We strip paint, rust and dirt from ship hulls, storage tanks and other steel walls, and our crews still do it from scaffolding with hand lances.
We want a remote-controlled wall-climbing robot that cleans with ultra-high-pressure water and sucks the waste away.

1. Volume: 50 robots a year, in small lots. It is a middle-priced product. The maker is a machining and sheet-metal shop; this volume doesn't pay for casting or forging tools.
2. Walls: upright steel 12 mm thick or more, flat, hollow or round, down to 7 m diameter, in any heading. It must cross weld seams 3 mm high.
3. Payload: 80 kg of hanging hose while it climbs on wet paint. A fall-arrest line is always rigged.
4. Work: a cleaned lane at least 280 mm wide, and travel at 10 m/min or more.
5. Water: our pumps give 2,500 bar and about 32 l/min, through a 9/16 x 3/16 inch coned tube with an M26 x 1.5 gland nut.
6. Suction: our hose ends in a 2 1/2 inch cam-lock coupler. The suction unit moves 260 m³/h and can pull 0.6 bar; it must not pin the robot to the wall.
7. Power: 48 V and 900 W from our ground cabinet, by cable.
8. Environment: salt water, spray, grit and paint chips. Electrics to IP67.
9. Safety: an emergency stop, lost power or a cut cable must leave the robot holding its place with the water off. The water must also stop if the cleaning head lifts off the wall.
10. Transport: it fits a crate 1,150 x 1,000 x 600 mm inside, weighs no more than 120 kg without hoses, and can be lifted by a site crane.
11. Upkeep: nozzles, seals and other wear parts are changed on site with hand tools.

---

**What the hose and the wall ask**

I carry 90 kg as the robot's mass. With 80 kg of hose, 170 x 9.81 = 1.67 kN pulls down along the wall. Wet rubber on paint grips with a friction of 0.3 to 0.5, so at the slippery end the tyres need 1.67 / 0.3 = 5.6 kN pressing them to the steel. The jets push the head off with about 340 N. For curves I take a wall of 3 m radius as the design case, a little tighter than the 7 m diameter asked.

**Holding on without suction**

Suction is there anyway, but 0.3 bar on a head of 174 mm radius gives 0.03 x π x 174² = 2.85 kN. That is half of what is needed, and it goes when the head lifts. Magnets hold without power. Each of two drive pods carries five neodymium blocks under its axle, 8 mm from a flat wall at the closest, with a mild steel yoke 12 mm thick behind them. I reckon 4.6 kN a pod on 12 mm plate.

The blocks are arranged as a Halbach row, which sends the flux to the wall. The row steps up toward both ends, because the pod pitches on a curve. Two smaller magnet shoes, 640 N each, hold the tail down beside the rear wheel.

**Four tyres on a curved wall**

The tyres span 250 to 480 mm from the robot's middle. On a round wall of 3.5 m radius, the steel at 480 lies (480² - 250²) / 7,000 = 24 mm lower than at 250. A rigid frame would therefore stand on two tyres. I hang each pod on a fore-and-aft pin at the end of a cross shaft, 240 mm from the middle. It tilts 12° up and 10° down; any further down, the inner tyre would rub the head's skirt.

The shaft is 40 mm, of hardened 17-4PH stainless. A snagged hose can stall a drive and put 810 N m across a pin. The pin's two bushes stand 40 mm apart, so each takes 20 kN. On 18 x 10.2 mm that is 110 MPa, against the 140 they bear moving.

**A head that follows the wall by itself**

A head fixed to the frame would lie about 3.3° askew on a hollow 3.5 m wall. Across the nozzles' 288 mm circle that is 17 mm of stand-off, too much beside a nominal 30. So the head swings on the cross shaft in three plain bushes, rolls on two front casters and is held down by two springs. Its skirt floats 16 mm up and down on eight sprung rods.

On a weld one caster can take the whole nose, 1,450 N. With the caster's trail this acts up to 134 mm from the arm's weakest section, across two screw holes, and makes 1,450 x 134 / 411 mm³ = 473 MPa. Aluminium 6061 would yield, so the arms are tempered 42CrMo4.

**Climbing torque**

A straight climb needs 1,670 / 2 x 0.15 = 125 N m a drive before the skirt's drag. Each pod has a 400 W servo motor with a spring-applied brake and a 256:1 right-angle reducer: 1.27 x 256 x 0.7 = 228 N m rated, 450 peak. The servo drives could push 30 A, and about 30 / 22 x 450 = 614 N m, which is too much for the pivot bushes when a hose snags. So each is limited to 22 A, the motor's peak. I estimate 192 N m in a slanting climb with 275 N of drag a pod, and about 240 with the skirt at its worst.

One stainless axle carries both wheels in two 6206 bearings. If one tyre takes all 4.6 kN, 38 mm outside its bearing, the 30 mm seat sees 175 N m / 2,651 mm³ = 66 MPa. In a level lane half of the 1.67 kN pulls sideways at the tyre's radius, which adds 125 N m, or 47 MPa. A stall on one tyre adds 450 N m / 5,301 mm³ = 85 MPa of shear. Whether 316 stainless lasts under all three, with the notch at the seat's shoulder, is to be worked out before release.

The hose hangs by a running block on a rope bridle from both pods' tails. Its pull then passes near the axles and turns the robot less.

**Twelve jets and 7 kN of thrust**

Four arms carry twelve 0.35 mm nozzles. They lean 25° outward, so the lane is 2 x (144 + 48 x tan 25°) = 333 mm wide. A 6° slant lets the jets spin the rotor, which saves a motor in the spray. Water on the 6 mm seal stem pushes with 250 x π x 3² = 7.1 kN. Two angular contact bearings in tandem take it, and a third faces them. The spindle, hub and nozzle arms are of hardened 17-4PH.

Two 55 mm bore hoses lead the waste to a junction with the cam-lock plug. A spring-loaded valve lets air in when the vacuum grows too strong.

**Shapes for fifty a year**

- Side plates, covers and the control box are laser-cut aluminium, folded where they need it. All four pod side plates are alike.
- Blocks, tail arms and magnet trays are milled from 6061; round parts are turned.
- The cross shaft, the spindle and the high-pressure seals' seats are ground after hardening.
- Only the tyres and the skirt need moulds, and both are simple rings.
- Motors, reducers, bearings, magnets, high-pressure seals, nozzles, front casters and all electrics but the controller board are bought.

**Cables that move with the pods**

The power cable enters the rear wall of the box. Two cables for each motor leave through glands in the floor and hang in a loop, so that the pod can tilt. They end in angled plugs under its tail.

A safety relay feeds the contactor and both brakes through the stop buttons. A second function holds the pump's dump valve shut only while a vacuum switch on the head is made.

**Putting it together and getting back in**

The finished head slides on the cross shaft. Tail arms, tail plate, rear caster and box follow, and the finished pods are pinned on last. In a pod, the magnets go on at the end, let down by jacking screws.

With one keeper and the motor's two plugs off, the pivot pin slides out and frees a pod. The skirt comes off alone with eight screws, and the pressure seal comes out once the water inlet is unscrewed.

**Verdict on each need**

1. Volume: met in method; there are no metal-casting or forging tools. Price: not costed.
2. Curves: met by geometry at 7 m diameter, where a pod tilts by asin (365 / 3,500) = 6° of its 10°; grip to be tested, since I expect about 4 kN a pod on a hollow 3 m wall. Seams: missed in part. The trays pass 6.5 mm over a flat wall, but less than 3 mm over the tightest curve, so seams there must be nearly flush. On a flat wall a 3 mm seam asks a friction of about 0.35, so on slippery paint it is crossed with less hose. The pods need longer magnet rows in trays set higher, and the tail stronger shoes set higher, to clear such a seam on the tightest curve and cross it at a friction of 0.3. Their size has to be worked out: I reckon that 12 mm steel is nearly saturated, so taller blocks would add little. They cost mass and load the axles more.
3. Payload: missed in the worst slanting climb, otherwise to be tested. The worst slanting climb, about 240 N m, is over the motor's rated 228, though under the reducer's 250 and the peak. It can't be held for long. It also asks 240 / 0.15 = 1.6 kN of grip on 4.6 kN of pull, a friction of 0.35, and 0.4 on the 4 kN of a hollow wall, so the magnets must be sized for this too. Motor and reducer must go up a size, chosen like the magnets for the 120 kg that the robot may weigh, which costs mass and makes the pods wider. The larger drives keep the limit of 450 N m, or a snagged hose would overload the pivot bushes. Fall-arrest line: the model has only the lifting eyes for it. A fall would jerk their long shanks sideways, so they must be sized for that or an anchor added.
4. Lane: met, 333 mm, or 324 at the lower nozzle setting. Speed: 3,000 / 256 x 0.942 m = 11 m/min at the motors' rated speed; with the full payload, to be tested, since the power cap may hold it under 10.
5. Water: the connection is met, an M26 x 1.5 port with a 60° cone. Flow: 49 l/min in theory x 0.65 for the jets' contraction = 32 l/min, to be tested. Strength at 2,500 bar, seal life and bearing life, estimated at 2,000 hours, are to be tested.
6. Suction: the plug is met. The valve should hold 0.3 bar against 260 m³/h; to be tested. With 275 N of drag a pod, a straight climb then asks (835 + 275) x 0.15 = 167 N m of the rated 228, so suction shouldn't pin the robot.
7. Power: 48 V is met; 900 W is to be tested. Two motors at full output give 800 W at their shafts, which leaves only 100 W for losses and electronics, probably too little at full load and full speed. Of the 900 / 48 = 18.75 A, the 24 V converter takes up to 2 A, so the controller caps what both drives draw together at 16.5 A. It does so by slowing them, which costs speed in heavy climbs. This cap and the torque limit are set and tried before the first climb.
8. IP67: to be tested. The lid's cord is squeezed 24%, and no screw passes through the box floor. Salt water: not shown. The model leaves most of the aluminium bare beside stainless screws, so a coating has to be chosen.
9. Safety: provided for in the circuit; brake holding and water dump to be tested.
10. Crate: met at 1,002 x 903 x 501 mm, with 148 mm of width left for the wider pods, and under 1,000 long however the casters turn. Mass: 90 kg is an estimate and the pieces may add up to about 103, before the added magnets and the larger motors and reducers; whether it stays within 120 is to be weighed. Crane: each pod has a lifting eye. The robot hangs tail down from them, which bends their shanks; that sum is still due.
11. Upkeep: met for nozzles, skirt, pressure seal and whole wheels, which are screwed on or come out by hand. To be tested for the shaft seals, which are pressed in.

**Still to go into the model that follows**

- Magnets, trays and tail shoes: hold up release.
- Motors and reducers: hold up release.
- Lifting eyes sized for a fall, or an anchor for the fall-arrest line: hold up release.
- Coating of the aluminium: holds up release.

design.py (build123d, millimetres) builds the pieces and their assembly, and ends with product, the parts list, where each made piece names the folder of its shop programs. Its other words: bodies: what moves as one, the first standing still; joins: how the copies of a body hold; joints: a tree, each at 0 in the pose drawn; holds_by: the pair that keeps a setting, or hand, or load; stops: copies that meet at the end of a range; couples: gears, screws, belts and cables; rolls: how it runs on the floor; springs: their two ends; cables: drawn only; order: each copy with the way it comes from, and how far; show: about six seconds of the product at work; along: threaded on before the wire is fixed; yearly: how many are made in a year; spec: the ratings, loads, sizes and flows of such a product; drives: what moves each axis; tools: tool points with their payload; unit: two parts of one bought reducer or screw. Part 1 of 4:

FILE: design.py
"""Magnetic wall-climbing water-jet robot: two twin-wheel drive pods on a cross shaft, a jet head between them, a control box behind."""
from collections import defaultdict
from contextlib import contextmanager
from math import cos, hypot, pi, radians, sin, sqrt, tan

from build123d import *


# ---------------------------------------------------------------- main sizes
WHEEL_D = 300
POD_X = 365                      # middle of the robot to the middle of a pod
CHASSIS_PITCH = 3                # pods, cross shaft and box lean nose down about the axles
SHAFT_Y, SHAFT_Z = 192, 63       # cross shaft, from the axles
# It works in any heading on hollow or round walls of 3 m radius, and along the axis of those of 2 m
PIVOT_X, TILT_UP, TILT_DOWN = 240, 12, 10  # any further down, the inner tyre would rub the skirt
# The head's nose goes down as far as the tightest round wall asks. On that stop, with the casters over an edge, the shroud's rim is 11 off a flat wall
HEAD_Y, PITCH_UP, PITCH_DOWN = 113, 7, 3
FLOAT_DOWN, FLOAT_UP = 16, 16
GEAR_RATIO = 256
WATER_BAR, NOZZLE_D = 2500, 0.35  # twelve nozzles pass 32 l/min and push back with 340 N
VACUUM_BAR, RELIEF_BAR = 0.6, 0.3  # what the shroud bears, and what its valve holds against 260 m3/h
PAYLOAD_KG, POD_PULL, SHOE_PULL = 80, 4600, 640  # hanging hose; newtons on flat steel 12 mm thick or more, tyres loaded
# It is driven on and off the steel over a plywood ramp 40 thick, on which a pod pulls with only 140 N

# ---------------------------------------------------------------- threads: pitch, clearance hole, head, counterbore
# Screws and nuts are A4-80. They, and the threads of rotor and valve, are set with medium threadlocker.
PITCH = {3: 0.5, 4: 0.7, 5: 0.8, 6: 1, 8: 1.25, 10: 1.5, 12: 1.75, 16: 2}
FINE = 1.5
CLEARANCE = {3: 3.4, 4: 4.5, 5: 5.5, 6: 6.6, 8: 9}
CAP_HEAD = {3: 5.5, 4: 7, 5: 8.5, 6: 10, 8: 13, 10: 16}
COUNTERBORE = {4: 7.5, 5: 9.5, 6: 11, 8: 14}
BUTTON_HEAD = {3: 5.7, 4: 7.6, 5: 9.5, 6: 10.5, 8: 14}
HEX_KEY = {3: 2.5, 4: 3, 5: 4, 6: 5, 8: 6, 10: 8}
SUNK_HEAD = 2.24                 # ISO 10642 head, in diameters
DRILL_POINT = 140
LEAD_IN = 0.5

# ---------------------------------------------------------------- pod: x across it, y rearward, z up, from the axle's middle
RIM_D, RIM_BORE, RIM_IN, RIM_OUT = 288, 268, 65, 115
WEB_IN, WEB_OUT, WEB_BLEND = 86, 96, 10
HUB_D, HUB_IN, HUB_OUT = 50, 70, 112
WINDOWS, WINDOW_R, WINDOW_W = 6, (56, 108), (21, 40)
AXLE_D, AXLE_MID_D, AXLE_SHOULDER, AXLE_END, AXLE_THREAD = 30, 38, 44, 136, 24
WHEEL_HEX = 26                                       # across flats; 60 MPa in the hub when a tyre slips
DRIVE_KEY = (10, 8, 70, 5)                           # DIN 6885 A: width, height, length, depth in the shaft
BEARING_6206 = (30, 62, 16)
HOUSING_SPIGOT, HOUSING_D, HOUSING_PCD, HOUSING_FACE, HOUSING_END = 72, 96, 84, 60, 68
AXLE_SEAL = (40, 55, 7)
HOUSING_SHIM = 1
POD_IN, POD_OUT = 42, 52                             # faces of a side plate
POD_MID = (POD_IN + POD_OUT) / 2
POD_TOP, POD_STEP, POD_REAR = 90, 243, 335
TAIL_TOP, TAIL_BOTTOM, TAIL_WALL_T, TAIL_WALL_BOTTOM = 56, -43, 8, -66
NOSE_Y, NOSE_R, NOSE_WRAP, NOSE_FLAT = -43, 78, 150, 4
COVER_T, COVER_BEND, COVER_FOLD, COVER_SLOPE, COVER_TAIL_W, COVER_LIP = 2, 3, 246, 17, 62, 20
COVER_SCREWS_Y, COVER_TAIL_SCREWS = (145, 222), [(-18, 45), (18, 45)]
BELLY_SCREWS_Y, TAIL_SCREWS_Z, GUARD_FRONT = (185, 255, 320), (-25, 40), 175
TOP_BLOCK_Y, TOP_BLOCK_SCREWS = (-54, 46), [(-22, 72), (14, 72)]
STEP_HOLES = [(236, z) for z in (36, 72)]
TOP_BLOCK_DOWELS, SMALL_DOWEL = [(-33, 63), (25, 63)], (6, 16)
REDUCER_SCREW_X, REDUCER_SCREWS_Y = 33, (-43, 35)
REDUCER_SCREWS = [(s * REDUCER_SCREW_X, y) for s in (-1, 1) for y in REDUCER_SCREWS_Y]
EYE_Y, EYE_Z, EYE_R, EYE_WIRE, EYE_TURN = -4, 191, 31, 14, {-1: 28, 1: -30}
REDUCER_W, REDUCER_H, REDUCER_FRONT, REDUCER_BACK = 82, 110, -55, 70
REDUCER_SHIM = (16, 94, 1)
TOP_BLOCK_BOTTOM = REDUCER_H / 2 + REDUCER_SHIM[2]
MOTOR_Y, MOTOR_FRAME, MOTOR_PILOT, MOTOR_PCD, MOTOR_SHAFT = 160, 60, 50, 70, 14          # 60 mm servo flange
BRAKE_Y, ENCODER_Y, MOTOR_END = 250, 286, 312
SOCKETS_Y, SOCKET_D, SOCKET_END, PLUG_Z, PLUG_REACH = (232, 299), 17, -54, -74, 36
KNUCKLE_W, KNUCKLE_FACE, KNUCKLE_BACK, KNUCKLE_PCD = 51, 15, 15, 36
KNUCKLE_COLLAR, KNUCKLE_EARS = (58, 53, 59), (76, 14)                                    # diameter, from, to; over both, height
KEEPER, KEEPER_SCREWS = (28, 47, 2), [(0, -19.5), (0, 19.5)]
KNUCKLE_END = POD_X - POD_OUT - PIVOT_X
# A snagged hose stalls a drive at 3000 N of traction. With the bridle's pull that is 810 N m across the pivot pin, and 110 MPa in its bushes; 65 at the rated torque
SOCKET_POCKET, PIVOT_BUSH, DOWEL_D = (29, 38.5, 29.5), (18, 20, 12, 26, 1), 8            # ISO 3547 flanged bush
PIVOT_HOLE, PIVOT_PIN_L = PIVOT_BUSH[0] + 0.03, KNUCKLE_W - 0.2

# ---------------------------------------------------------------- a pod's keel: y along the wall, z square to it, from the axle's middle
# Magnets lie in Halbach rows: each block's field is turned a quarter turn on from the last, so that the flux goes to the wall
AIR_GAP, MAGNET_H, MAGNET_JOINT, MAGNET_FLOOR, YOKE_Z = 8, 40, 0.2, 1.5, 48.5
# A pod's row lies under its axle and steps up toward both ends, so that it passes 1.5 or more over the tightest wall, hollow or round, in any heading
POD_MAGNETS, MAGNET_Y, MAGNET_STEP = ((37, 40, 40, 36, 32), 114, 32), 23, 3              # heights from the front, length, width
YOKE_T, YOKE_W, YOKE_REAR, YOKE_SCREWS_Y = 12, 124, 120, (-40, 30, 98)
YOKE_BOTTOM = YOKE_Z - WHEEL_D / 2
POD_BOTTOM = YOKE_BOTTOM + YOKE_T
TRAY_H = YOKE_Z - AIR_GAP + MAGNET_FLOOR
TRAY_NOSE, TRAY_LUG_T, TRAY_WALL = -82, 18, 4.5
TRAY_LUGS_Y, TRAY_SUNK, TRAY_DOWEL = (-67, 113), 8, (6, 30)
TRAY_DOWELS, TRAY_SCREWS, TRAY_JACKS = ([(x, y) for x in row for y in TRAY_LUGS_Y] for row in ((0,), (-32, 32), (-48, 48)))
APRON_BOTTOM, APRON_SCREWS, APRON_SLOT = YOKE_BOTTOM + 0.5, [(-34, -82), (0, -82), (34, -82)], (48, 5, -94)
NOSE_BAR, NOSE_BAR_SCREWS = (16, 19), [(-16, -65), (16, -65)]

# ---------------------------------------------------------------- chassis: y and z from the axles
SHAFT_D, TONGUE_W, TONGUE_R, UPPER_STOP_H = 40, 26.8, 14, 4.5
SHAFT_END_D, SHAFT_LEAD = 39, (217, 220)                                                 # a cone leads each end into the bushes
UPPER_STOP, SHAFT_SHOULDER = (PIVOT_X - (KNUCKLE_FACE + SHAFT_END_D / 2 * sin(radians(a))) / cos(radians(a)) for a in (TILT_UP, TILT_DOWN))
COLLAR_D, ARM_X, ARM_T, ARM_END, ARM_BOTTOM = 62, 140.2, 20, 415, -50
ARM_MID, ARM_BORE, ARM_SCREWS_Y = ARM_X + ARM_T / 2, SHAFT_D + 0.03, (312, 333, 400)
STOP_R, STOP_PIN, STOP_PIN_L = 44, 10, 36                                                # springs and vacuum put 3.2 kN on each pin
CROSS_BOLT, CROSS_BOLT_SEATS = (12, 70, 10), (-29, 41.5)                                 # fitted shank, its length, thread; the collar's faces
TAIL_T, TAIL_Z, TAIL_FRONT, TAIL_FOLD, TAIL_BEND, TAIL_NOSE_R, TAIL_NOSE_Y, TAIL_END = 10, -13, 300, 585, 16, 46, 34, 750
TAIL_NECK, TAIL_TAPER = 115, (-55, 5)                                                    # the taper is measured from the king pin
BOX_W, BOX_FRONT, BOX_REAR, BOX_T, BOX_TOP = 310, 345, 555, 3, 139
BOX_Z = TAIL_Z + TAIL_T
LID_W, LID_FRONT, LID_REAR, LID_EDGE, RIM_T, LID_T = 334, 333, 571, 6, 5, 3
LID_CORD, LID_GROOVE, LID_GROOVE_OUT = 2.5, (3.3, 1.9), 3.5                              # squeezed 24%
LID_SCREWS = [(i * (LID_W / 2 - LID_EDGE) / 3, LID_FRONT + LID_EDGE + j * (LID_REAR - LID_FRONT - 2 * LID_EDGE) / 4)
              for i in range(-3, 4) for j in range(5) if abs(i) == 3 or j in (0, 4)]
SIDE_SOCKETS, SIDE_LAMPS = [(366, 76), (497, 97)], [(362, 103), (396, 82)]
SIDE_BLANKS, SIDE_SMALL_BLANK = [(410, 101), (453, 101)], (455, 64)
TETHER_AT, STOP_BUTTON_AT = (-20, 75), (-75, 100)                                        # on the rear wall
GLANDS = [(x, 372) for x in (-104, -66, 66, 104, 0)]
GEAR_PLATE, GEAR_PLATE_Y, BOX_STUDS = (280, 156, 6), 470, [(x, y) for x in (-89, 89) for y in (399, 533)]
GEAR_Z = BOX_Z + BOX_T + GEAR_PLATE[2]
# Bought electrics: size, the way of their two lugs, places on the gear plate
GEAR = {"Servo drive": ((34, 110, 80), "y", [(-115, 470), (115, 470)]), "Converter": ((30, 70, 64), "y", [(30, 447)]),
        "Contactor": ((44, 36, 55), "x", [(52, 522)]), "Terminal block": ((40, 30, 35), "x", [(-20, 522)]),
        "Brake resistor": ((25, 18, 14), "y", [(-72, 515)]), "Safety relay": ((22.5, 99, 114), "x", [(69, 448)])}
BOARD, BOARD_AT, BOARD_HOLES, STANDOFF = (96, 72, 1.6), (-38, 442), [(x, y) for x in (-43, 43) for y in (-31, 31)], 10
BOARD_PLUGS = {"supply": (41, 12), "left drive": (-41, 10), "right drive": (41, -10), "contactor": (22, 30),
               "tether": (-3, 30), "lamps": (-41, -12), "sockets": (-22, -30), "safety": (6, -30)}

# ---------------------------------------------------------------- rear caster: from its king pin, z from the tail plate's underside
CASTER_Y, REAR_TRAIL, REAR_WHEEL_D, FORK_W, CHEEK_T = 662, 30, 80, 36, 8
KING_HOUSING_H, KING_HOUSING_D, KING_FLANGE, KING_PCD, KING_HEAD, BEARING_6204 = 58, 58, (82, 10), 68, (-84, -62), (20, 47, 14)
KING_TOP, KING_SHOULDER, KING_THREAD = -12, 26, 16
KING_BEARINGS = (-KING_HOUSING_H, KING_TOP - BEARING_6204[2])
KING_SCREWS_Y, BEARING_6201, SUPPORT_RING, REAR_AXLE_L = (-15, 15), (12, 32, 10), (12, 18, 1.2), 50
REAR_HUB_D, REAR_HUB_END, REAR_TREAD = 44, FORK_W / 2 - SUPPORT_RING[2] - 0.1, 24
SHOE_W, SHOE_L, SHOE_R, SHOE_YOKE_T, SHOE_MAGNETS = 66, 128, 18, 4, ((30,) * 3, 58, 32)
SHOE_H = TRAY_H - MAGNET_H + max(SHOE_MAGNETS[0])
# On the tightest wall the tail stands askew to the steel under its wheel, so each shoe rises outward: it clears in any heading, however the caster is turned
SHOE_CANT, SHOE_GAP, SHOE_SCREWS_Y = 7, 8, (-56, 56)
SHOE_SOLE_W = SHOE_W + SHOE_H * tan(radians(SHOE_CANT))
SHOE_SCREWS, SHOE_YOKE_SCREWS = [(y, 32) for y in SHOE_SCREWS_Y], [(0, y) for y in SHOE_SCREWS_Y]

# ---------------------------------------------------------------- hose bridle
# The hose brings its own bridle, 1 m of 8 mm fibre rope, and hangs on it by a running block. The rope's ends are shackled to eyes on the pods' tails,
# and two fairleads take it round the box. The block runs to the low side, so the hose's pull passes near the axles: in the worst heading the yaw moment
# is 320 N m, and a pod needs 1170 N standing and 1390 N against 275 N of drag. On 4500 to 5000 N of wheel load, without and with vacuum, that is
HOSE_EYE, HOSE_EYE_Z = (10, 17, 25, 45), 18                                              # DIN 580 M10: thread, its length, collar and bore, ring; height in the pod
FAIRLEAD, FAIRLEAD_THREAD = (26, 20, 34, 30), (8, 17)                                    # foot, waist, head, height
FAIRLEADS = [(s * 100, -60) for s in (-1, 1)]                                            # from the king pin

# ---------------------------------------------------------------- head: from the rotor's axis, z from the wall, angles from the front
SHROUD_R, SLIDE_R, SHROUD_BORE_R, SHROUD_BOTTOM, DECK_BOTTOM, DECK_TOP = 176, 174, 168, 24, 82, 92
DECK_SCREWS, WALL_PLUGS, WALL_PLUG_Z = 16, 8, 78
RODS, ROD_R, ROD_D, ROD_L, EAR_R, EAR_W = 8, 188, 6, 80, 199, 46
GUIDE_D, GUIDE_TOP, GUIDE_FLANGE, GUIDE_SCREWS = 16, 121, 4, [(-14, 0), (14, 0)]
FLOAT_R, FLOAT_BOTTOM, FLOAT_TOP, SLEEVE_R, SLEEVE_TOP = 204, 34, 44, 181, 58
# The ring touches the shroud on a narrow land only, and is loose on its rods: it tilts 4 degrees and can't jam
FLOAT_LAND, FLOAT_PLAY, FLOAT_BORE_R, ROD_HOLE, ROD_POCKET = 2.5, 0.75, 176.5, 8, (12.5, 5)
FLOAT_SEAL, FLOAT_GROOVE = (2 * SLIDE_R, 357, 5), 5.4
BRUSH_R, BRUSH_TOP, BRUSH_W, BRUSH_BORE_R = 214, 39, 8, 199
# The lip yields 9, to follow the wall. It lies close round the shroud, so that the vacuum adds only 550 N to the 195 N of its springs
LIP_R, LIP_KNEE, LIP_T, SKIRT_ROOT_R, SKIRT_FLANGE = 190, 17, (4, 1.5), 185, (197.5, 5)
SKIRT_RING_T, SKIRT_SCREW_R, SKIRT_SPACER = 6, 192, (4.3, 7, 4)                          # the flange is squeezed 20%
SKIRT_SPRING = dict(wire=1, outer=11, active_coils=15, free_length=74, fitted_length=DECK_BOTTOM - FLOAT_TOP)
CASTER_ANGLE, CASTER_R, CASTER_TRAIL, CASTER_WHEEL, CASTER_SEAT = 33.5, 272, 22, (50, 22), 72
CASTER_ARM_W, CASTER_ARM_TOP, CASTER_ARM_SCREWS, CASTER_STEM = 26, 105, [(0, -131), (-7.5, -160), (7.5, -160)], 10
STUB_X, STUB_Y, STUB_TOP = 139, -17, 160
HOSE_BORE, HOSE_D, HOSE_BEND, HOSE_START, HOSE_KNEE, TUBE_WALL, CLAMP_W = 55, 66, 70, 120, 245, 3, 14
HANGER_X, HANGER_LEG, HANGER_FOOT = (108, 138), (16, 28), (44, 122)
HANGER_SCREWS, HANGER_DOWELS = (-7.5, 7.5), (-16.5, 16.5)
POST_X, POST_Y, POST_H = 40, (156, 480), 16                                              # the head springs' posts, on the deck and under the tail plate
SWITCH_AT = (35, 105)                                                                    # the vacuum switch
SHAFT_BUSH, CENTRE_BUSH_L, CENTRE_BORE = (40, 44, 28, 52, 2), 50, 44.3
BLOCK_W, BLOCK_D, BLOCK_Z = 70, 54, (191, 258)
PLATE_T, PLATE_TOP, PLATE_BOTTOM, PLATE_FOOT_W = 10, 265, 110, 50
PLATE_SCREWS, PLATE_SWIVEL_SCREWS = [(-7, 252), (7, 252), (-12, 198), (12, 198)], [(0, 128), (0, 152)]
SWIVEL_D, SWIVEL_FLANGE, SWIVEL_PCD, SETTING_T, SWIVEL_TOP = 80, 108, 95, 10, 180
SWIVEL_FOOT, SWIVEL_MOUTH = DECK_BOTTOM - 10, 62                                         # its flange lies under the deck
CAP_D, CAP_FLANGE, CAP_PCD, CAP_BOSS, CAP_HEX, CAP_TOP, INLET_TOP, WEEP_Z = 76, 192, 65, 50, (46, 18), 232, 265, 172
BEARING_7205, SPINDLE_SEAT, SPINDLE_TOP, SPINDLE_BOTTOM, SEAL_D = (25, 52, 15), 110, 171, 68, 32
STACK_TOP, STACK_GAP = SPINDLE_SEAT + 3 * BEARING_7205[2], 1.2                           # cap and hub still clamp a set that is 0.75 short
HUB_SEAL, HUB_SEAL_Z, SPINDLE_SEAL, SPINDLE_SEAL_Z = (SEAL_D, 47, 7), 94, (SEAL_D, 45, 7), 162
SEAL_STEM, STEM_ROOT, PRESSURE_SEAL_Z, SEAL_BORE_TOP = (6, 3, 204), (12, 175, 181), (192, 200), 209
NOSE_SEAL, ARM_SEAL, SEAL_GAP = (14, 18, 4), (7, 10, 4), 0.04                            # each on a nose, before a land that fills its bore
JET_Z, JET_ARM_D, JET_BORE, JET_ARM_R, JET_HUB_D, JET_HUB_FLAT = 48, 25, 3, (8.5, 166), 80, 36
# The nozzles stand 30 off a flat wall and 4 inside the shroud's rim, which guards them; they pass 12 over the tightest round wall. For flat and hollow
# walls the setting ring goes under the deck, and they stand 20 off. They lean outward: the lane is 324 wide or more
# Their slant starts the rotor with 4 N m, the way that tightens its hub, and governs it: the faster the nozzles run away from their jets, the less
# these push. At 2000 rpm that costs 1.6 N m, the air 0.4, and seals and bearings the rest. It runs at 1300 rpm with a new, tight pressure seal,
# and at 3400 with one that has no friction left, which arms (220 MPa at the root), bearings and lip seals (6 m/s) all bear
NOZZLES_R, NOZZLE_SEAT, NOZZLE_SPOT, JET_CANT, JET_SLANT = (70, 107, 144), 12, (10, 6), 25, 6
VALVE_Y, VALVE_D, VALVE_TOP, VALVE_BAND, VALVE_LID_TOP = 149, 64, 262, 276, 292
VALVE_GASKET, GASKET_SQUEEZE = (52, 64, 2), 0.3
RISER_D, RISER_TOP, RISER_END = 48, 178, 190
RISER_BORE, SOCKET_SPIGOT, VALVE_SOCKET, VALVE_LUG = 38, 44, (54, 108), 62
VALVE_SEAT_Z, VALVE_FLOOR, VALVE_LIFT, VALVE_SPRING_TOP = 224, 233, 10, 270
VALVE_PORT, POPPET_D, VALVE_BORE = (44, 1.5), 46.5, 58                                   # the valve cracks at 0.1 bar
AIR_HOLE, AIR_PCD = 13, 31
VALVE_SPRING = dict(wire=1.1, outer=17, active_coils=7, free_length=70, fitted_length=VALVE_SPRING_TOP - VALVE_FLOOR)
BRACKET_W, BRACKET_T, BRACKET_RIB, BRACKET_KNEE, BRACKET_FOOT, BRACKET_SCREWS = 28, 6, (8, 20), 327, 7, [(-9, -17), (9, -17)]
JUNCTION_W, JUNCTION_H, JUNCTION_LEAN, PORT_Z, OUTLET_BORE = 78, 91, 20, 55, 50
PAD, PAD_SCREWS, PAD_SUNK_SCREWS = (56, 46, 5), [(x, z) for x in (-21, 21) for z in (10, 34)], [(x, z) for x in (-9, 9) for z in (13, 31)]
NECK_D, NECK_FLANGE, NECK_H, NECK_SCREWS = 66, 7, 31, [(x, y) for x in (-31, 31) for y in (-31, 31)]
G2_D, G2_PITCH, G2_L = 59.614, 2.309, 19                                                 # ISO 228 G2
CAMLOCK_D, CAMLOCK_HEX, CAMLOCK_H = 76, 78, 66                                           # 2 1/2 inch cam-lock plug
ELBOW_X, ELBOW_ANGLE, ELBOW_CLOCK, ELBOW_SPIGOT, ELBOW_FLANGE_T, ELBOW_SCREWS = 66, 45, 45, 6, 4, [(0, -35), (0, 35)]
SPOUT_L, SPOUT_HOSE, SPOUT_KNEE = 68, 36, 100

# ---------------------------------------------------------------- frames
X, Y, Z = Vector(1, 0, 0), Vector(0, 1, 0), Vector(0, 0, 1)
HERE = [Location()]


def facing(at, z, x=None):
    """A place at `at` whose z points along z."""
    z = Vector(z)
    return Location(Plane(at, x_dir=x or (Y if abs(z.X) > 0.99 else X - z * z.dot(X)), z_dir=z))


def spots(way, level, points):
    """Places on the face that looks along `way`; each point gives the two other coordinates."""
    k = [abs(c) for c in way].index(1)
    return [facing((*p[:k], level, *p[k:]), way) for p in points]


def polar(r, angle):
    return r * sin(radians(angle)), -r * cos(radians(angle))


def on_keel(way, level, points):
    return [KEEL * p for p in spots(way, level, points)]


def circle_of(d, count, first=0, centre=(0, 0)):
    return [tuple(c + v for c, v in zip(centre, polar(d / 2, first + 360 * k / count))) for k in range(count)]


def radial(r, angle, z):
    return facing((*polar(r, angle), z), (*polar(1, angle), 0), Z)


def point(frame, *xyz):
    return (frame * Pos(*xyz)).position


def heading(frame, way):
    return point(frame, *way) - frame.position


CHASSIS = Pos(0, 0, WHEEL_D / 2) * Rot(CHASSIS_PITCH, 0, 0)
KEEL = Rot(-CHASSIS_PITCH, 0, 0)  # in a pod: square to the wall
NOSE_AT = Vector(NOSE_Y, POD_TOP - NOSE_R)
CHIN = NOSE_AT + Vector(-NOSE_FLAT, NOSE_R).rotate(Axis.Z, NOSE_WRAP)
THROAT_R = COVER_BEND + COVER_T
THROAT_AT = point(KEEL.inverse(), 0, *tuple(CHIN + Vector(0, THROAT_R).rotate(Axis.Z, NOSE_WRAP))[:2])
APRON_Y = THROAT_AT.Y + THROAT_R
HEEL = point(KEEL, 0, YOKE_REAR, POD_BOTTOM)
HEAD = Pos(0, HEAD_Y, 0)
SHAFT_AT = point(CHASSIS, 0, SHAFT_Y, SHAFT_Z)
HANG_Y, HANG_Z = SHAFT_AT.Y - HEAD_Y, SHAFT_AT.Z
SWIVEL_FLAT = HANG_Y - BLOCK_D / 2 - PLATE_T
STOP_AT = point(CHASSIS.inverse() * Pos(SHAFT_AT) * Rot((PITCH_DOWN - PITCH_UP) / 2, 0, 0), 0, 0, -STOP_R)
TAIL_FOLD_END = point(CHASSIS, 0, TAIL_FOLD + TAIL_BEND * sin(radians(CHASSIS_PITCH)), TAIL_Z - TAIL_BEND * (1 - cos(radians(CHASSIS_PITCH))))
KING_Z = TAIL_FOLD_END.Z
REAR = Pos(0, CASTER_Y, 0)
SOLE = Pos(0, 0, SHOE_GAP) * Rot(0, -SHOE_CANT, 0) * Pos(SHOE_SOLE_W - SHOE_W / 2, 0, 0)  # a shoe, from the wall under its cheek's outer face
BRACKET = HEAD * Pos(0, HANG_Y + BLOCK_D / 2, BLOCK_Z[1])
KNEE = Pos(0, 0, BRACKET_KNEE - BLOCK_Z[1]) * Rot(-JUNCTION_LEAN, 0, 0)
JUNCTION = BRACKET * KNEE * Pos(0, PAD[2] + JUNCTION_W / 2, 0)
ELBOW = {s: JUNCTION * facing((s * ELBOW_X, 0, PORT_Z), s * X, (0, -cos(radians(ELBOW_CLOCK)), -sin(radians(ELBOW_CLOCK)))) for s in (-1, 1)}
SPOUT = {s: ELBOW[s] * Rot(0, ELBOW_ANGLE, 0) for s in (-1, 1)}
ROD_FRAMES = [Rot(0, 0, 360 * (k + 0.5) / RODS) * Pos(0, -ROD_R, 0) for k in range(RODS)]
ARM_FRAMES = [Rot(0, 0, s * CASTER_ANGLE) for s in (-1, 1)]
DECK_SCREW_POINTS = circle_of(SHROUD_R + SHROUD_BORE_R, DECK_SCREWS, 180 / DECK_SCREWS)
SKIRT_SCREW_POINTS = circle_of(2 * SKIRT_SCREW_R, RODS)
KNUCKLE_SCREWS, KNUCKLE_DOWELS = circle_of(KNUCKLE_PCD, 4, 45), circle_of(KNUCKLE_PCD, 2, 90)
HANGER_LEG_X = HANGER_X[1] - HANGER_LEG[0] / 2
NOZZLE_SEATS = [Pos(0, 0, r) * Rot(0, JET_CANT - 90, 0) * Pos(0, 0, NOZZLE_SEAT) for r in NOZZLES_R]
POSTS = {s: (HEAD * Pos(s * POST_X, POST_Y[0], DECK_TOP), CHASSIS * facing((s * POST_X, POST_Y[1], TAIL_Z), -Z)) for s in (-1, 1)}
HOOKS = {s: [point(post, 0, 0, POST_H) for post in POSTS[s]] for s in (-1, 1)}
# The pair holds the head's nose on the wall with 90 N m, also in reverse and without vacuum
HEAD_SPRING = dict(wire=4.5, outer=29, active_coils=29, free_length=175, fitted_length=round((HOOKS[1][1] - HOOKS[1][0]).length))


# ---------------------------------------------------------------- sketches
def outline(points, plane=Plane.XY):
    """A closed outline; a third number rounds that corner."""
    with BuildSketch(plane) as sketch:
        with BuildLine():
            Polyline(*[p[:2] for p in points], close=True)
        make_face()
        for p in points:
            if len(p) > 2:
                fillet(sketch.vertices().sort_by_distance(p[:2])[0], p[2])
    return sketch.sketch


def half_section(points):
    """Half the section of a round piece, from (diameter, z); a third number chamfers that corner."""
    flat, corners = [Vector(p[0] / 2, p[1]) for p in points], []
    for k, p in enumerate(points):
        if len(p) > 2:
            corners += [flat[k] + (flat[n % len(flat)] - flat[k]).normalized() * p[2] for n in (k - 1, k + 1)]
        else:
            corners.append(flat[k])
    return outline([(c.X, c.Y) for c in corners], Plane.XZ)


def rectangle(x0, x1, y0, y1, plane=Plane.XY, r=0):
    return outline([(x, y, r) if r else (x, y) for x, y in ((x0, y0), (x1, y0), (x1, y1), (x0, y1))], plane)


def disc(d, plane=Plane.XY, at=(0, 0)):
    with BuildSketch(plane) as sketch:
        with Locations(at):
            Circle(d / 2)
    return sketch.sketch


def hexagon(flats, plane=Plane.XY, turn=0):
    with BuildSketch(plane) as sketch:
        RegularPolygon(flats / 2, 6, major_radius=False, rotation=turn)
    return sketch.sketch


def slot(length, width, plane, at=(0, 0), turn=0):
    with BuildSketch(plane) as sketch:
        with Locations(at):
            SlotOverall(length, width, rotation=turn)
    return sketch.sketch


def strip(start, way, moves, t):
    """The side view (y, z) of bent sheet. It lies to the left of a run of flats (a length) and bends (angle to the left, inner radius)."""
    at, sides = Vector(*start), ([], [])
    left = lambda a: Vector(-sin(radians(a)), cos(radians(a)))
    for move in moves:
        if isinstance(move, tuple):
            angle, r = move
            arm = r + t if angle > 0 else -r
            centre = at + left(way) * arm
            for side, off in zip(sides, (0, t)):
                side.append([centre - left(way + angle * f) * (arm - off) for f in (0, 0.5, 1)])
            way += angle
        else:
            for side, off in zip(sides, (0, t)):
                side.append([at + left(way) * off + left(way - 90) * move * f for f in (0, 1)])
        at = sides[0][-1][-1]
    with BuildSketch(Plane.YZ) as sketch:
        with BuildLine():
            for run in (*sides[0], *sides[1], [s[0][0] for s in sides], [s[-1][-1] for s in sides]):
                ThreePointArc(*run) if len(run) == 3 else Line(*run)
        make_face()
    return sketch.sketch


def level(z):
    return Plane.XY.offset(z)


def front(y):
    """The x-z plane at y; it extrudes toward -y."""
    return Plane.XZ.offset(-y)


# ---------------------------------------------------------------- holes, sunk against the z of each place
def sink(places, steps):
    with BuildPart(mode=Mode.PRIVATE) as tool:
        revolve(half_section([(0, 0), *[(d, -depth) for d, depth in steps]]), Axis.Z)
    with Locations(*places):
        add(tool.part, mode=Mode.SUBTRACT)


def tip(d):
    return d / 2 / tan(radians(DRILL_POINT / 2))


def drill(places, d, depth, blind=False):
    sink(places, [(d, 0), (d, depth), (0, depth + blind * tip(d))])


def lead_in(places, d):
    """A chamfer round the mouth of a bore."""
    sink(places, [(d + 2 * LEAD_IN, 0), (d, LEAD_IN), (0, LEAD_IN)])


def clear(places, m, depth):
    drill(places, CLEARANCE[m], depth)


def tap(places, m, depth, pitch=None):
    """A blind thread, drilled three pitches deeper."""
    pitch = pitch or PITCH[m]
    core, floor = round(m - pitch, 1), depth + 3 * pitch
    sink(places, [(m, 0), (m, depth), (core, depth), (core, floor), (0, floor + tip(core))])


def tap_through(places, m, depth):
    drill(places, m, depth)


def counterbore(places, m, sunk, depth):
    sink(places, [(COUNTERBORE[m], 0), (COUNTERBORE[m], sunk), (CLEARANCE[m], sunk), (CLEARANCE[m], depth), (0, depth)])


def countersink(places, m, depth):
    sink(places, [(SUNK_HEAD * m, 0), (CLEARANCE[m], (SUNK_HEAD * m - CLEARANCE[m]) / 2), (CLEARANCE[m], depth), (0, depth)])


def turned(points):
    with BuildPart() as part:
        revolve(half_section(points), Axis.Z)
    return part.part


def tube(bore, d, length, z=0):
    return turned([(bore, z), (d, z), (d, z + length), (bore, z + length)])


def flats(across, z0, z1):
    """Cuts a hexagon on a round piece along z."""
    with BuildSketch(level(z0), mode=Mode.PRIVATE) as waste:
        Circle(across)
        RegularPolygon(across / 2, 6, major_radius=False, mode=Mode.SUBTRACT)
    extrude(waste.sketch, z1 - z0, mode=Mode.SUBTRACT)


def keyseat(key, d, z):
    """The seat of a parallel key, on the +x side of a shaft along z."""
    extrude(slot(key[2], key[0], Plane.YZ.offset(d / 2 - key[3]), (0, z), 90), key[1], mode=Mode.SUBTRACT)


# ================================================================ drive pods
def make_wheel():
    with BuildPart() as part:
        revolve(half_section([(WHEEL_HEX, HUB_IN, 0.5), (HUB_D, HUB_IN), (HUB_D, WEB_IN), (RIM_BORE, WEB_IN), (RIM_BORE, RIM_IN), (RIM_D, RIM_IN),
                              (RIM_D, RIM_OUT), (RIM_BORE, RIM_OUT), (RIM_BORE, WEB_OUT), (HUB_D, WEB_OUT), (HUB_D, HUB_OUT), (WHEEL_HEX, HUB_OUT, 0.5)]), Axis.Z)
        fillet([e for e in part.edges().filter_by(GeomType.CIRCLE) if round(e.arc_center.Z) in (WEB_IN, WEB_OUT)], WEB_BLEND)
        window = outline([(WINDOW_R[0], -WINDOW_W[0] / 2, 5.5), (WINDOW_R[1], -WINDOW_W[1] / 2, 5.5), (WINDOW_R[1], WINDOW_W[1] / 2, 5.5), (WINDOW_R[0], WINDOW_W[0] / 2, 5.5)])
        with BuildSketch(level(WEB_IN)):
            with PolarLocations(0, WINDOWS):
                add(window)
        extrude(amount=WEB_OUT - WEB_IN, mode=Mode.SUBTRACT)
        extrude(hexagon(WHEEL_HEX, level(HUB_IN)), HUB_OUT - HUB_IN, mode=Mode.SUBTRACT)
    return part.part


def make_tyre():
    return turned([(RIM_D, RIM_IN), (WHEEL_D, RIM_IN, 1), (WHEEL_D, RIM_OUT, 1), (RIM_D, RIM_OUT)])


def make_axle():
    # One axle carries both wheels: keyed in the reducer, bearing seats k6, a hexagon for each wheel, threaded ends
    seat_end, step = AXLE_SHOULDER + BEARING_6206[2], HUB_OUT - 1
    half = [(AXLE_MID_D - 0.03, AXLE_SHOULDER, 0.5), (AXLE_D + 0.01, AXLE_SHOULDER), (AXLE_D + 0.01, seat_end), (AXLE_D - 0.03, seat_end + 1), (AXLE_D - 0.03, step, 0.5),
            (AXLE_THREAD - 2.4, step), (AXLE_THREAD - 2.4, step + 3), (AXLE_THREAD, step + 3), (AXLE_THREAD, AXLE_END, 1.2), (0, AXLE_END)]
    with BuildPart() as part:
        revolve(half_section([(p[0], -p[1], *p[2:]) for p in half[::-1]] + half), Axis.Z)
        keyseat(DRIVE_KEY, AXLE_MID_D, 0)
        for s in (-1, 1):
            flats(WHEEL_HEX - 0.05, s * (HUB_IN - 1), s * step)
    return part.part


def make_seal_sleeve():
    # The lip seal runs on it, and it spaces the wheel from the bearing
    return turned([(AXLE_D + 0.03, HOUSING_FACE, 0.5), (AXLE_SEAL[0], HOUSING_FACE, 0.8), (AXLE_SEAL[0], HUB_IN, 0.3), (AXLE_D + 0.03, HUB_IN, 0.3)])


def make_bearing_housing():
    seat, flange = BEARING_6206[1] - 0.02, POD_OUT + HOUSING_SHIM  # N7
    with BuildPart() as part:
        revolve(half_section([(seat, POD_IN + 1, 0.5), (HOUSING_SPIGOT - 0.04, POD_IN + 1, 0.5), (HOUSING_SPIGOT - 0.04, flange), (HOUSING_D, flange),
                              (HOUSING_D, HOUSING_FACE, 0.5), (70, HOUSING_FACE), (70, HOUSING_END, 0.5), (AXLE_SEAL[1], HOUSING_END, 0.5),
                              (AXLE_SEAL[1], HOUSING_FACE), (seat, HOUSING_FACE)]), Axis.Z)
        clear(spots(Z, HOUSING_FACE, circle_of(HOUSING_PCD, 6, 30)), 5, HOUSING_FACE - flange)
    return part.part


def make_housing_shim():
    # Takes up the plates' tolerance: it is picked from 0.5 to 1.5, to give the axle 0.1 to 0.2 of end float
    with BuildPart() as part:
        add(tube(HOUSING_SPIGOT + 0.5, HOUSING_D, HOUSING_SHIM, POD_OUT))
        clear(spots(Z, POD_OUT + HOUSING_SHIM, circle_of(HOUSING_PCD, 6, 30)), 5, HOUSING_SHIM)
    return part.part


def about_shaft(points):
    return [(SHAFT_Y + u, SHAFT_Z + v) for u, v in points]


BELLY_KNEE = HEEL.Y + TAIL_BOTTOM - HEEL.Z


def make_side_plate():
    """All four are alike; the middle of the plate is at x = 0."""
    t, r = POD_OUT - POD_IN, THROAT_R
    on_nose = lambda a: NOSE_AT + Vector(0, NOSE_R).rotate(Axis.Z, a)
    throat, toe, heel = (tuple(point(KEEL, 0, y, z))[1:] for y, z in ((APRON_Y, THROAT_AT.Z), (APRON_Y, POD_BOTTOM), (YOKE_REAR, POD_BOTTOM)))
    with BuildPart() as part:
        with BuildSketch(Plane.YZ) as sketch:
            with BuildLine():
                ThreePointArc(on_nose(0), on_nose(90), on_nose(NOSE_WRAP))
                Line(on_nose(NOSE_WRAP), CHIN)
                RadiusArc(CHIN, throat, r)
                Polyline(throat, toe, heel, (BELLY_KNEE, TAIL_BOTTOM), (POD_REAR, TAIL_BOTTOM), (POD_REAR, TAIL_TOP), (POD_STEP, TAIL_TOP), (POD_STEP, POD_TOP), on_nose(0))
            make_face()
            for corner in ((BELLY_KNEE, TAIL_BOTTOM), (POD_STEP, TAIL_TOP)):
                fillet(sketch.vertices().sort_by_distance(corner)[0], r)
            Circle(HOUSING_SPIGOT / 2, mode=Mode.SUBTRACT)
        extrude(amount=t / 2, both=True)
        tap_through(spots(X, t / 2, circle_of(HOUSING_PCD, 6, 30)), 5, t)
        clear(spots(X, t / 2, TOP_BLOCK_SCREWS + about_shaft(KNUCKLE_SCREWS)), 8, t)
        drill(spots(X, t / 2, about_shaft(KNUCKLE_DOWELS)), DOWEL_D + 0.03, t)
        drill(spots(X, t / 2, TOP_BLOCK_DOWELS), SMALL_DOWEL[0] + 0.03, t)
        clear(spots(X, t / 2, STEP_HOLES), 5, t)
        tap(spots(Z, POD_TOP, [(0, y) for y in COVER_SCREWS_Y]), 3, 8)
        tap(on_keel(-Z, POD_BOTTOM, [(0, y) for y in YOKE_SCREWS_Y]), 5, 13)
        tap(spots(-Z, TAIL_BOTTOM, [(0, y) for y in BELLY_SCREWS_Y]), 4, 9)
        tap(spots(Y, POD_REAR, [(0, z) for z in TAIL_SCREWS_Z]), 5, 14)
    return part.part


def make_top_block():
    # It takes the reducer's torque and the lifting eye, and its dowels line up both bearing seats
    bottom = TOP_BLOCK_BOTTOM
    with BuildPart() as part:
        extrude(rectangle(-POD_IN, POD_IN, *TOP_BLOCK_Y, level(bottom)), POD_TOP - bottom, dir=Z)
        extrude(rectangle(-POD_IN, POD_IN, TOP_BLOCK_Y[0], NOSE_Y + 10, level(POD_TOP - 1.5)), 1.5, dir=Z, mode=Mode.SUBTRACT)  # room for the cover's nose
        counterbore(spots(Z, POD_TOP, REDUCER_SCREWS), 8, 10, POD_TOP - bottom)
        tap_through(spots(Z, POD_TOP, [(0, EYE_Y)]), 16, POD_TOP - bottom)
        for s in (-1, 1):
            tap(spots(s * X, s * POD_IN, TOP_BLOCK_SCREWS), 8, 17)
            drill(spots(s * X, s * POD_IN, TOP_BLOCK_DOWELS), SMALL_DOWEL[0] - 0.02, SMALL_DOWEL[1] / 2 + 1, blind=True)
    return part.part


def make_reducer_shim():
    # The axle alone locates the reducer. When it runs in its bearings, the gap under the top block is gauged at each row of screws, and filled with
    # a shim picked from 0.6 to 1.4 in steps of 0.02: the screws then pull nothing through the bearings
    (w, l, t), middle = REDUCER_SHIM, sum(REDUCER_SCREWS_Y) / 2
    with BuildPart() as part:
        extrude(rectangle(-w / 2, w / 2, middle - l / 2, middle + l / 2, r=2), t, dir=Z)
        clear(spots(Z, t, [(0, y) for y in REDUCER_SCREWS_Y]), 8, t)
    return part.part


def cover_moves():
    """From the lip behind the tail wall, over the top and round the nose, to the apron."""
    a, r = radians(COVER_SLOPE), COVER_BEND
    slope = (POD_REAR + TAIL_WALL_T - COVER_FOLD - r) / cos(a)
    lip_top = POD_TOP - r - slope * sin(a)
    return ((POD_REAR + TAIL_WALL_T + COVER_T, lip_top - COVER_LIP), 90,
            [COVER_LIP, (90 - COVER_SLOPE, r), slope, (COVER_SLOPE, r), COVER_FOLD - NOSE_Y, (NOSE_WRAP, NOSE_R), NOSE_FLAT, (90 - NOSE_WRAP - CHASSIS_PITCH, r), THROAT_AT.Z - APRON_BOTTOM])


def make_pod_cover():
    top = POD_TOP + COVER_T
    with BuildPart() as part:
        extrude(strip(*cover_moves(), COVER_T), POD_OUT, both=True)
        for s in (-1, 1):
            extrude(outline([(s * POD_OUT, COVER_FOLD + 4), (s * COVER_TAIL_W / 2, POD_REAR + 3), (s * COVER_TAIL_W / 2, POD_REAR + 20), (s * POD_OUT, POD_REAR + 20)]),
                    top, dir=Z, mode=Mode.SUBTRACT)
        countersink(spots(Z, top, [(s * POD_MID, y) for s in (-1, 1) for y in COVER_SCREWS_Y]), 3, COVER_T)
        drill(spots(Z, top, REDUCER_SCREWS), 14, COVER_T + 1)
        drill(spots(Z, top, [(0, EYE_Y)]), 17, COVER_T)
        clear(spots(Y, POD_REAR + TAIL_WALL_T + COVER_T, COVER_TAIL_SCREWS) + on_keel(-Y, APRON_Y - COVER_T, APRON_SCREWS), 4, COVER_T)
        w, h, z = APRON_SLOT
        extrude(rectangle(-w / 2, w / 2, -h / 2, h / 2, Plane(*on_keel(-Y, APRON_Y, [(0, z)]))), COVER_T + 1, both=True, mode=Mode.SUBTRACT)
    return part.part


def belly_moves():
    setback = (COVER_BEND + COVER_T) * tan(radians(22.5))
    return (POD_REAR, TAIL_BOTTOM), 180, [POD_REAR - BELLY_KNEE - setback, (45, COVER_BEND), (BELLY_KNEE - HEEL.Y) * sqrt(2) - setback - 1]


def make_belly_plate():
    # Closes the pod from below, round the motor's two sockets
    with BuildPart() as part:
        extrude(strip(*belly_moves(), COVER_T), POD_OUT, both=True)
        clear(spots(Z, TAIL_BOTTOM, [(s * POD_MID, y) for s in (-1, 1) for y in BELLY_SCREWS_Y]), 4, COVER_T)
        drill(spots(Z, TAIL_BOTTOM, [(0, y) for y in SOCKETS_Y]), SOCKET_D + 2, COVER_T)
    return part.part


def make_socket_guard():
    # Carries the inner plate on down, so that nothing knocks the motor's plugs
    top, t = TAIL_BOTTOM - COVER_T, POD_OUT - POD_IN
    with BuildPart() as part:
        extrude(rectangle(GUARD_FRONT, POD_REAR, TAIL_WALL_BOTTOM, top, Plane.YZ, 2), t / 2, both=True)
        clear(spots(Z, top, [(0, y) for y in BELLY_SCREWS_Y]), 4, top - TAIL_WALL_BOTTOM)
    return part.part


TAIL_WALL_SCREWS = [(s * POD_MID, z) for s in (-1, 1) for z in TAIL_SCREWS_Z]
HOSE_EYE_SEAT = facing((0, POD_REAR + TAIL_WALL_T, HOSE_EYE_Z), Y)
YOKE_SCREWS = [(s * POD_MID, y) for s in (-1, 1) for y in YOKE_SCREWS_Y]


def make_tail_wall():
    with BuildPart() as part:
        extrude(rectangle(-POD_OUT, POD_OUT, TAIL_WALL_BOTTOM, TAIL_TOP, front(POD_REAR), 4), TAIL_WALL_T, dir=Y)
        clear(spots(Y, POD_REAR + TAIL_WALL_T, TAIL_WALL_SCREWS), 5, TAIL_WALL_T)
        tap_through(spots(Y, POD_REAR + TAIL_WALL_T, COVER_TAIL_SCREWS), 4, TAIL_WALL_T)
        drill([HOSE_EYE_SEAT], HOSE_EYE[0] + 0.5, TAIL_WALL_T)  # the eye's ring is set level, in line with the bridle
    return part.part


def make_yoke():
    # The magnets' back iron, and the floor of the pod
    with BuildPart() as part:
        extrude(rectangle(-YOKE_W / 2, YOKE_W / 2, APRON_Y, YOKE_REAR, level(YOKE_BOTTOM), 2), YOKE_T, dir=Z)
        counterbore(spots(-Z, YOKE_BOTTOM, YOKE_SCREWS + NOSE_BAR_SCREWS), 5, 6, YOKE_T)
        tap_through(spots(-Z, YOKE_BOTTOM, TRAY_SCREWS), 5, YOKE_T)
        drill(spots(-Z, YOKE_BOTTOM, TRAY_DOWELS), TRAY_DOWEL[0] - 0.02, YOKE_T)
    return part.part


def make_nose_bar():
    # Holds the cover's apron
    with BuildPart() as part:
        extrude(rectangle(-POD_IN + 0.5, POD_IN - 0.5, APRON_Y, APRON_Y + NOSE_BAR[0], level(POD_BOTTOM)), NOSE_BAR[1], dir=Z)
        tap(spots(-Z, POD_BOTTOM, NOSE_BAR_SCREWS), 5, 13)
        tap(spots(-Y, APRON_Y, APRON_SCREWS), 4, 9)
    return part.part


def magnet_row(heights, _, width):
    """The middle of each block, along y."""
    return [(k - (len(heights) - 1) / 2) * (width + MAGNET_JOINT) for k in range(len(heights))]

def magnet_pockets(heights, length, width):
    """From, to and depth of the pocket for each height of block."""
    row, half = magnet_row(heights, length, width), width / 2 + MAGNET_JOINT
    return [(min(ys) - half, max(ys) + half, TRAY_H - MAGNET_FLOOR - MAGNET_H + h)
            for h in sorted(set(heights)) for ys in [[y for y, other in zip(row, heights) if other >= h]]]


def cut_pockets(magnets, y, top):
    """They have reliefs for the blocks' corners."""
    w = magnets[1] + 0.6
    for start, end, depth in magnet_pockets(*magnets):
        with BuildSketch(level(top), mode=Mode.PRIVATE) as pocket:
            with Locations((0, y + (start + end) / 2)):
                Rectangle(w, end - start)
                with GridLocations(w - 7, end - start - 7, 2, 2):
                    Circle(5.5)
        extrude(pocket.sketch, -depth, mode=Mode.SUBTRACT)


# The steps of the tray's underside: from, to, and height under the yoke
TRAY_STEPS = [(MAGNET_Y + start - TRAY_WALL, MAGNET_Y + end + TRAY_WALL, depth + MAGNET_FLOOR) for start, end, depth in magnet_pockets(*POD_MAGNETS)]


def make_magnet_tray():
    # Its nose is the bar under the apron. It passes 6.5 over a flat wall, clear of weld seams. Its magnets are potted in a jig, and it goes on last:
    # two dowels guide it, and four M8 jacking screws in its lugs let it down on the yoke and lift it off again
    lug = YOKE_BOTTOM - TRAY_LUG_T
    with BuildPart() as part:
        extrude(rectangle(-YOKE_W / 2, YOKE_W / 2, TRAY_NOSE, YOKE_REAR, level(YOKE_BOTTOM), 2), TRAY_LUG_T, dir=-Z)
        for start, end, h in TRAY_STEPS:
            sole = YOKE_BOTTOM - h
            extrude(outline([(start, lug), (start, sole + MAGNET_STEP), (start + MAGNET_STEP, sole), (end - MAGNET_STEP, sole), (end, sole + MAGNET_STEP), (end, lug)], Plane.YZ),
                    YOKE_W / 2, both=True)
        cut_pockets(POD_MAGNETS, MAGNET_Y, YOKE_BOTTOM)
        counterbore(spots(-Z, lug, TRAY_SCREWS), 5, TRAY_SUNK, TRAY_LUG_T)
        tap_through(spots(-Z, lug, TRAY_JACKS), 8, TRAY_LUG_T)
        drill(spots(-Z, lug, TRAY_DOWELS), TRAY_DOWEL[0] + 0.2, TRAY_LUG_T)
    return part.part


KEEPER_FRAMES = [facing((s * KNUCKLE_W / 2, 0, (KNUCKLE_BACK - KNUCKLE_FACE) / 2), s * X, Z) for s in (-1, 1)]


def make_pin_keeper():
    # One at each end of the pivot pin, where it shuts the grit out; with one off, the pin slides out and frees the pod
    w, h, t = KEEPER
    with BuildPart() as part:
        extrude(rectangle(-w / 2, w / 2, -h / 2, h / 2, r=1), t, dir=Z)
        clear(spots(Z, t, KEEPER_SCREWS), 3, t)
    return part.part


def make_knuckle():
    """The pivot is at the origin, its pin along x; z points to the pod."""
    h, (collar, low, high), (span, ear), (w, l, depth) = KNUCKLE_W / 2, KNUCKLE_COLLAR, KNUCKLE_EARS, SOCKET_POCKET
    with BuildPart() as part:
        extrude(rectangle(-h, h, -h, h, level(-KNUCKLE_FACE), 2), KNUCKLE_FACE + KNUCKLE_BACK, dir=Z)
        revolve(half_section([(0, KNUCKLE_BACK), (45, KNUCKLE_BACK), (45, low), (52, low), (52, KNUCKLE_END, 0.5), (0, KNUCKLE_END)]), Axis.Z)
        with BuildSketch(level(low)) as sketch:
            Circle(collar / 2)
            Rectangle(span, ear)
            Circle(span / 2, mode=Mode.INTERSECT)
            fillet([v for v in sketch.vertices() if abs(v.X) < collar / 2 and abs(v.Y) > 1], 6)
        extrude(amount=high - low)
        # The socket for the shaft's tongue, with the cutter's radius in its corners. It is packed with grease.
        # The bushes are drawn in from inside it, and their flanges take the traction
        extrude(rectangle(-w / 2, w / 2, -l / 2, l / 2, level(-KNUCKLE_FACE), 4.5), depth, dir=Z, mode=Mode.SUBTRACT)
        chamfer(part.faces().sort_by(Axis.Z)[0].inner_wires()[0].edges(), LEAD_IN)
        drill(spots(X, h, [(0, 0)]), PIVOT_BUSH[1], KNUCKLE_W)
        tap([f * p for f in KEEPER_FRAMES for p in spots(Z, 0, KEEPER_SCREWS)], 3, 6)
        tap(spots(Z, KNUCKLE_END, KNUCKLE_SCREWS), 8, 17)
        drill(spots(Z, KNUCKLE_END, KNUCKLE_DOWELS), DOWEL_D - 0.02, 12, blind=True)
    return part.part


# ================================================================ chassis
def shaft_section(end):
    half = [(SHAFT_D, SHAFT_LEAD[0]), (SHAFT_END_D, SHAFT_LEAD[1]), (SHAFT_END_D, end), (0, end)]
    return [(d, -z) for d, z in half[::-1]] + half


def make_cross_shaft():
    """Along z, with y up; the pivot pins lie along x. The shoulders above and below each tongue stop the pod's tilt."""
    with BuildPart() as part:
        revolve(half_section(shaft_section(SHAFT_SHOULDER)), Axis.Z)
        extrude(slot(2 * (PIVOT_X + TONGUE_R), 2 * TONGUE_R, Plane.YZ, turn=90), TONGUE_W / 2, both=True)
        for s in (-1, 1):
            extrude(rectangle(SHAFT_END_D / 2 - UPPER_STOP_H, SHAFT_D, s * UPPER_STOP, s * PIVOT_X, Plane.YZ), SHAFT_D / 2, both=True, mode=Mode.SUBTRACT)
        drill(spots(X, SHAFT_D / 2, [(0, s * PIVOT_X) for s in (-1, 1)]), PIVOT_HOLE, SHAFT_D)
        drill(spots(X, SHAFT_D / 2, [(0, s * ARM_MID) for s in (-1, 1)]), CROSS_BOLT[0], SHAFT_D)
    return part.part


def make_tail_arm():
    """Left and right are alike; the middle of the arm is at x = 0."""
    # A fitted bolt goes through collar and shaft, in reamed holes, and its nut draws the collar tight
    r, (flat, seat) = COLLAR_D / 2, (SHAFT_Y + y for y in CROSS_BOLT_SEATS)
    with BuildPart() as part:
        with BuildSketch(Plane.YZ) as sketch:
            add(outline([(SHAFT_Y, SHAFT_Z + r), (seat, SHAFT_Z + r, 20), (seat, SHAFT_Z - 14, 12), (TAIL_FRONT - 10, TAIL_Z, 12), (ARM_END, TAIL_Z), (ARM_END, ARM_BOTTOM, 4), (285, ARM_BOTTOM, 20),
                         (215, 6, 20), (SHAFT_Y - 16, 6, 10), (SHAFT_Y - 16, SHAFT_Z + 12)]))
            with Locations((SHAFT_Y, SHAFT_Z)):
                Circle(r)
            fillet(sketch.vertices().sort_by_distance((SHAFT_Y - 16, SHAFT_Z - 26))[0], 6)
            add(rectangle(flat - r, flat, SHAFT_Z - r, SHAFT_Z + r), mode=Mode.SUBTRACT)
        extrude(amount=ARM_T / 2, both=True)
        drill(spots(X, ARM_T / 2, [(SHAFT_Y, SHAFT_Z)]), ARM_BORE, ARM_T)
        lead_in([p for s in (-1, 1) for p in spots(s * X, s * ARM_T / 2, [(SHAFT_Y, SHAFT_Z)])], ARM_BORE)
        drill(spots(X, ARM_T / 2, [(STOP_AT.Y, STOP_AT.Z)]), STOP_PIN - 0.02, ARM_T)
        drill(spots(Y, seat, [(0, SHAFT_Z)]), CROSS_BOLT[0], seat - flat)
        tap(spots(Z, TAIL_Z, [(0, y) for y in ARM_SCREWS_Y]), 6, 14)
    return part.part


TONGUE = CHASSIS.inverse() * REAR * Pos(0, 0, KING_Z + TAIL_T)  # top of the level tongue, at the king pin


def tail_moves():
    return (TAIL_FRONT, TAIL_Z), 0, [TAIL_FOLD - TAIL_FRONT, (-CHASSIS_PITCH, TAIL_BEND), TAIL_END - TAIL_FOLD]


def make_tail_plate():
    # Carries the control box, the rear caster and the fairleads
    w, r = ARM_X + ARM_T, TAIL_NOSE_R
    with BuildPart() as part:
        extrude(strip(*tail_moves(), TAIL_T), w, both=True)
        plan = [(w, TAIL_FRONT - 1), (w, BOX_REAR, 10), (TAIL_NECK, BOX_REAR, 10), (TAIL_NECK, TAIL_END + 5)]
        extrude(outline(plan + [(-p[0], *p[1:]) for p in plan[::-1]]), 40, both=True, mode=Mode.INTERSECT)
        for s in (-1, 1):
            extrude(outline([(s * TAIL_NECK, TAIL_TAPER[0]), (s * r, TAIL_TAPER[1], 15), (s * r, 2 * r), (s * w, 2 * r), (s * w, TAIL_TAPER[0])], Plane(TONGUE)),
                    2 * TAIL_T, both=True, mode=Mode.SUBTRACT)
        with BuildSketch(Plane(TONGUE)):
            with Locations((0, TAIL_NOSE_Y)):
                Rectangle(4 * r, 2 * r, align=(Align.CENTER, Align.MIN))
                Circle(r + 0.5, mode=Mode.SUBTRACT)
        extrude(amount=2 * TAIL_T, both=True, mode=Mode.SUBTRACT)
        countersink(spots(Z, BOX_Z, [(s * ARM_MID, y) for s in (-1, 1) for y in ARM_SCREWS_Y] + BOX_STUDS), 6, TAIL_T)
        drill(spots(Z, BOX_Z, GLANDS), 28, TAIL_T)
        tap_through(spots(Z, BOX_Z, [(s * POST_X, POST_Y[1]) for s in (-1, 1)]), 8, TAIL_T)
        clear([TONGUE * p for p in spots(Z, 0, FAIRLEADS)], 8, TAIL_T)
        clear([TONGUE * p for p in spots(Z, 0, circle_of(KING_PCD, 4, 45))], 6, TAIL_T)
    return part.part


def make_fairlead():
    # Leads the hose's bridle round the box
    foot, waist, head, h = FAIRLEAD
    with BuildPart() as part:
        revolve(half_section([(0, 0), (foot, 0, 0.5), (foot, 4), (waist, 4), (waist, h - 5), (head, h - 5), (head, h, 1), (0, h)]), Axis.Z)
        tap(spots(-Z, 0, [(0, 0)]), *FAIRLEAD_THREAD)
    return part.part


def shell_moves():
    wall = BOX_TOP - BOX_Z - 2 * BOX_T
    return (BOX_FRONT, BOX_TOP), -90, [wall, (90, BOX_T), BOX_REAR - BOX_FRONT - 4 * BOX_T, (90, BOX_T), wall]


def make_box_shell():
    # Studs are welded to both faces of its floor, so that no screw passes through it
    with BuildPart() as part:
        extrude(strip(*shell_moves(), BOX_T), BOX_W / 2 - BOX_T, both=True)
        drill(spots(-Z, BOX_Z, GLANDS), 16.2, BOX_T)
        drill(spots(Y, BOX_REAR, [TETHER_AT]), 24.3, BOX_T)
        drill(spots(Y, BOX_REAR, [STOP_BUTTON_AT]), 22.3, BOX_T)
    return part.part


def box_side():
    return outline([(BOX_FRONT, BOX_TOP), (BOX_FRONT, BOX_Z, 2 * BOX_T), (BOX_REAR, BOX_Z, 2 * BOX_T), (BOX_REAR, BOX_TOP)], Plane.YZ)


def make_box_side():
    with BuildPart() as part:
        extrude(box_side(), BOX_T, dir=X)
    return part.part


def make_socket_side():
    with BuildPart() as part:
        extrude(box_side(), BOX_T, dir=X)
        tap_through(spots(-X, 0, SIDE_SOCKETS), 12, BOX_T)
        tap_through(spots(-X, 0, SIDE_LAMPS), 8, BOX_T)
        drill(spots(-X, 0, SIDE_BLANKS), 18, BOX_T)
        drill(spots(-X, 0, [SIDE_SMALL_BLANK]), 11, BOX_T)
    return part.part


def lid_frame(t, window=True):
    extrude(rectangle(-LID_W / 2, LID_W / 2, LID_FRONT, LID_REAR, r=4), t, dir=Z)
    if window:
        extrude(rectangle(BOX_T - BOX_W / 2, BOX_W / 2 - BOX_T, BOX_FRONT + BOX_T, BOX_REAR - BOX_T, r=3), t, dir=Z, mode=Mode.SUBTRACT)


def lid_groove(out, z):
    """The middle line of the lid seal's groove, moved out by `out`."""
    d = LID_GROOVE_OUT + out - BOX_T
    return rectangle(-BOX_W / 2 - d, BOX_W / 2 + d, BOX_FRONT - d, BOX_REAR + d, level(z), 3 + LID_GROOVE_OUT + out)


def make_box_rim():
    # The lid lies hard on it; the seal's groove runs inside the screws
    w, depth = LID_GROOVE
    with BuildPart() as part:
        lid_frame(RIM_T)
        extrude(lid_groove(w / 2, RIM_T) - lid_groove(-w / 2, RIM_T), depth, dir=-Z, mode=Mode.SUBTRACT)
        tap_through(spots(Z, RIM_T, LID_SCREWS), 3, RIM_T)
    return part.part


def make_box_lid():
    with BuildPart() as part:
        lid_frame(LID_T, window=False)
        countersink(spots(Z, LID_T, LID_SCREWS), 3, LID_T)
    return part.part


def lugs(name):
    (w, l, _), way, _ = GEAR[name]
    return [(s * (w / 2 + 6), 0) if way == "x" else (0, s * (l / 2 + 6)) for s in (-1, 1)]


GEAR_SCREWS = [(x + u, y + v) for name in GEAR for x, y in GEAR[name][2] for u, v in lugs(name)]
BOARD_POSTS = [(BOARD_AT[0] + u, BOARD_AT[1] + v) for u, v in BOARD_HOLES]
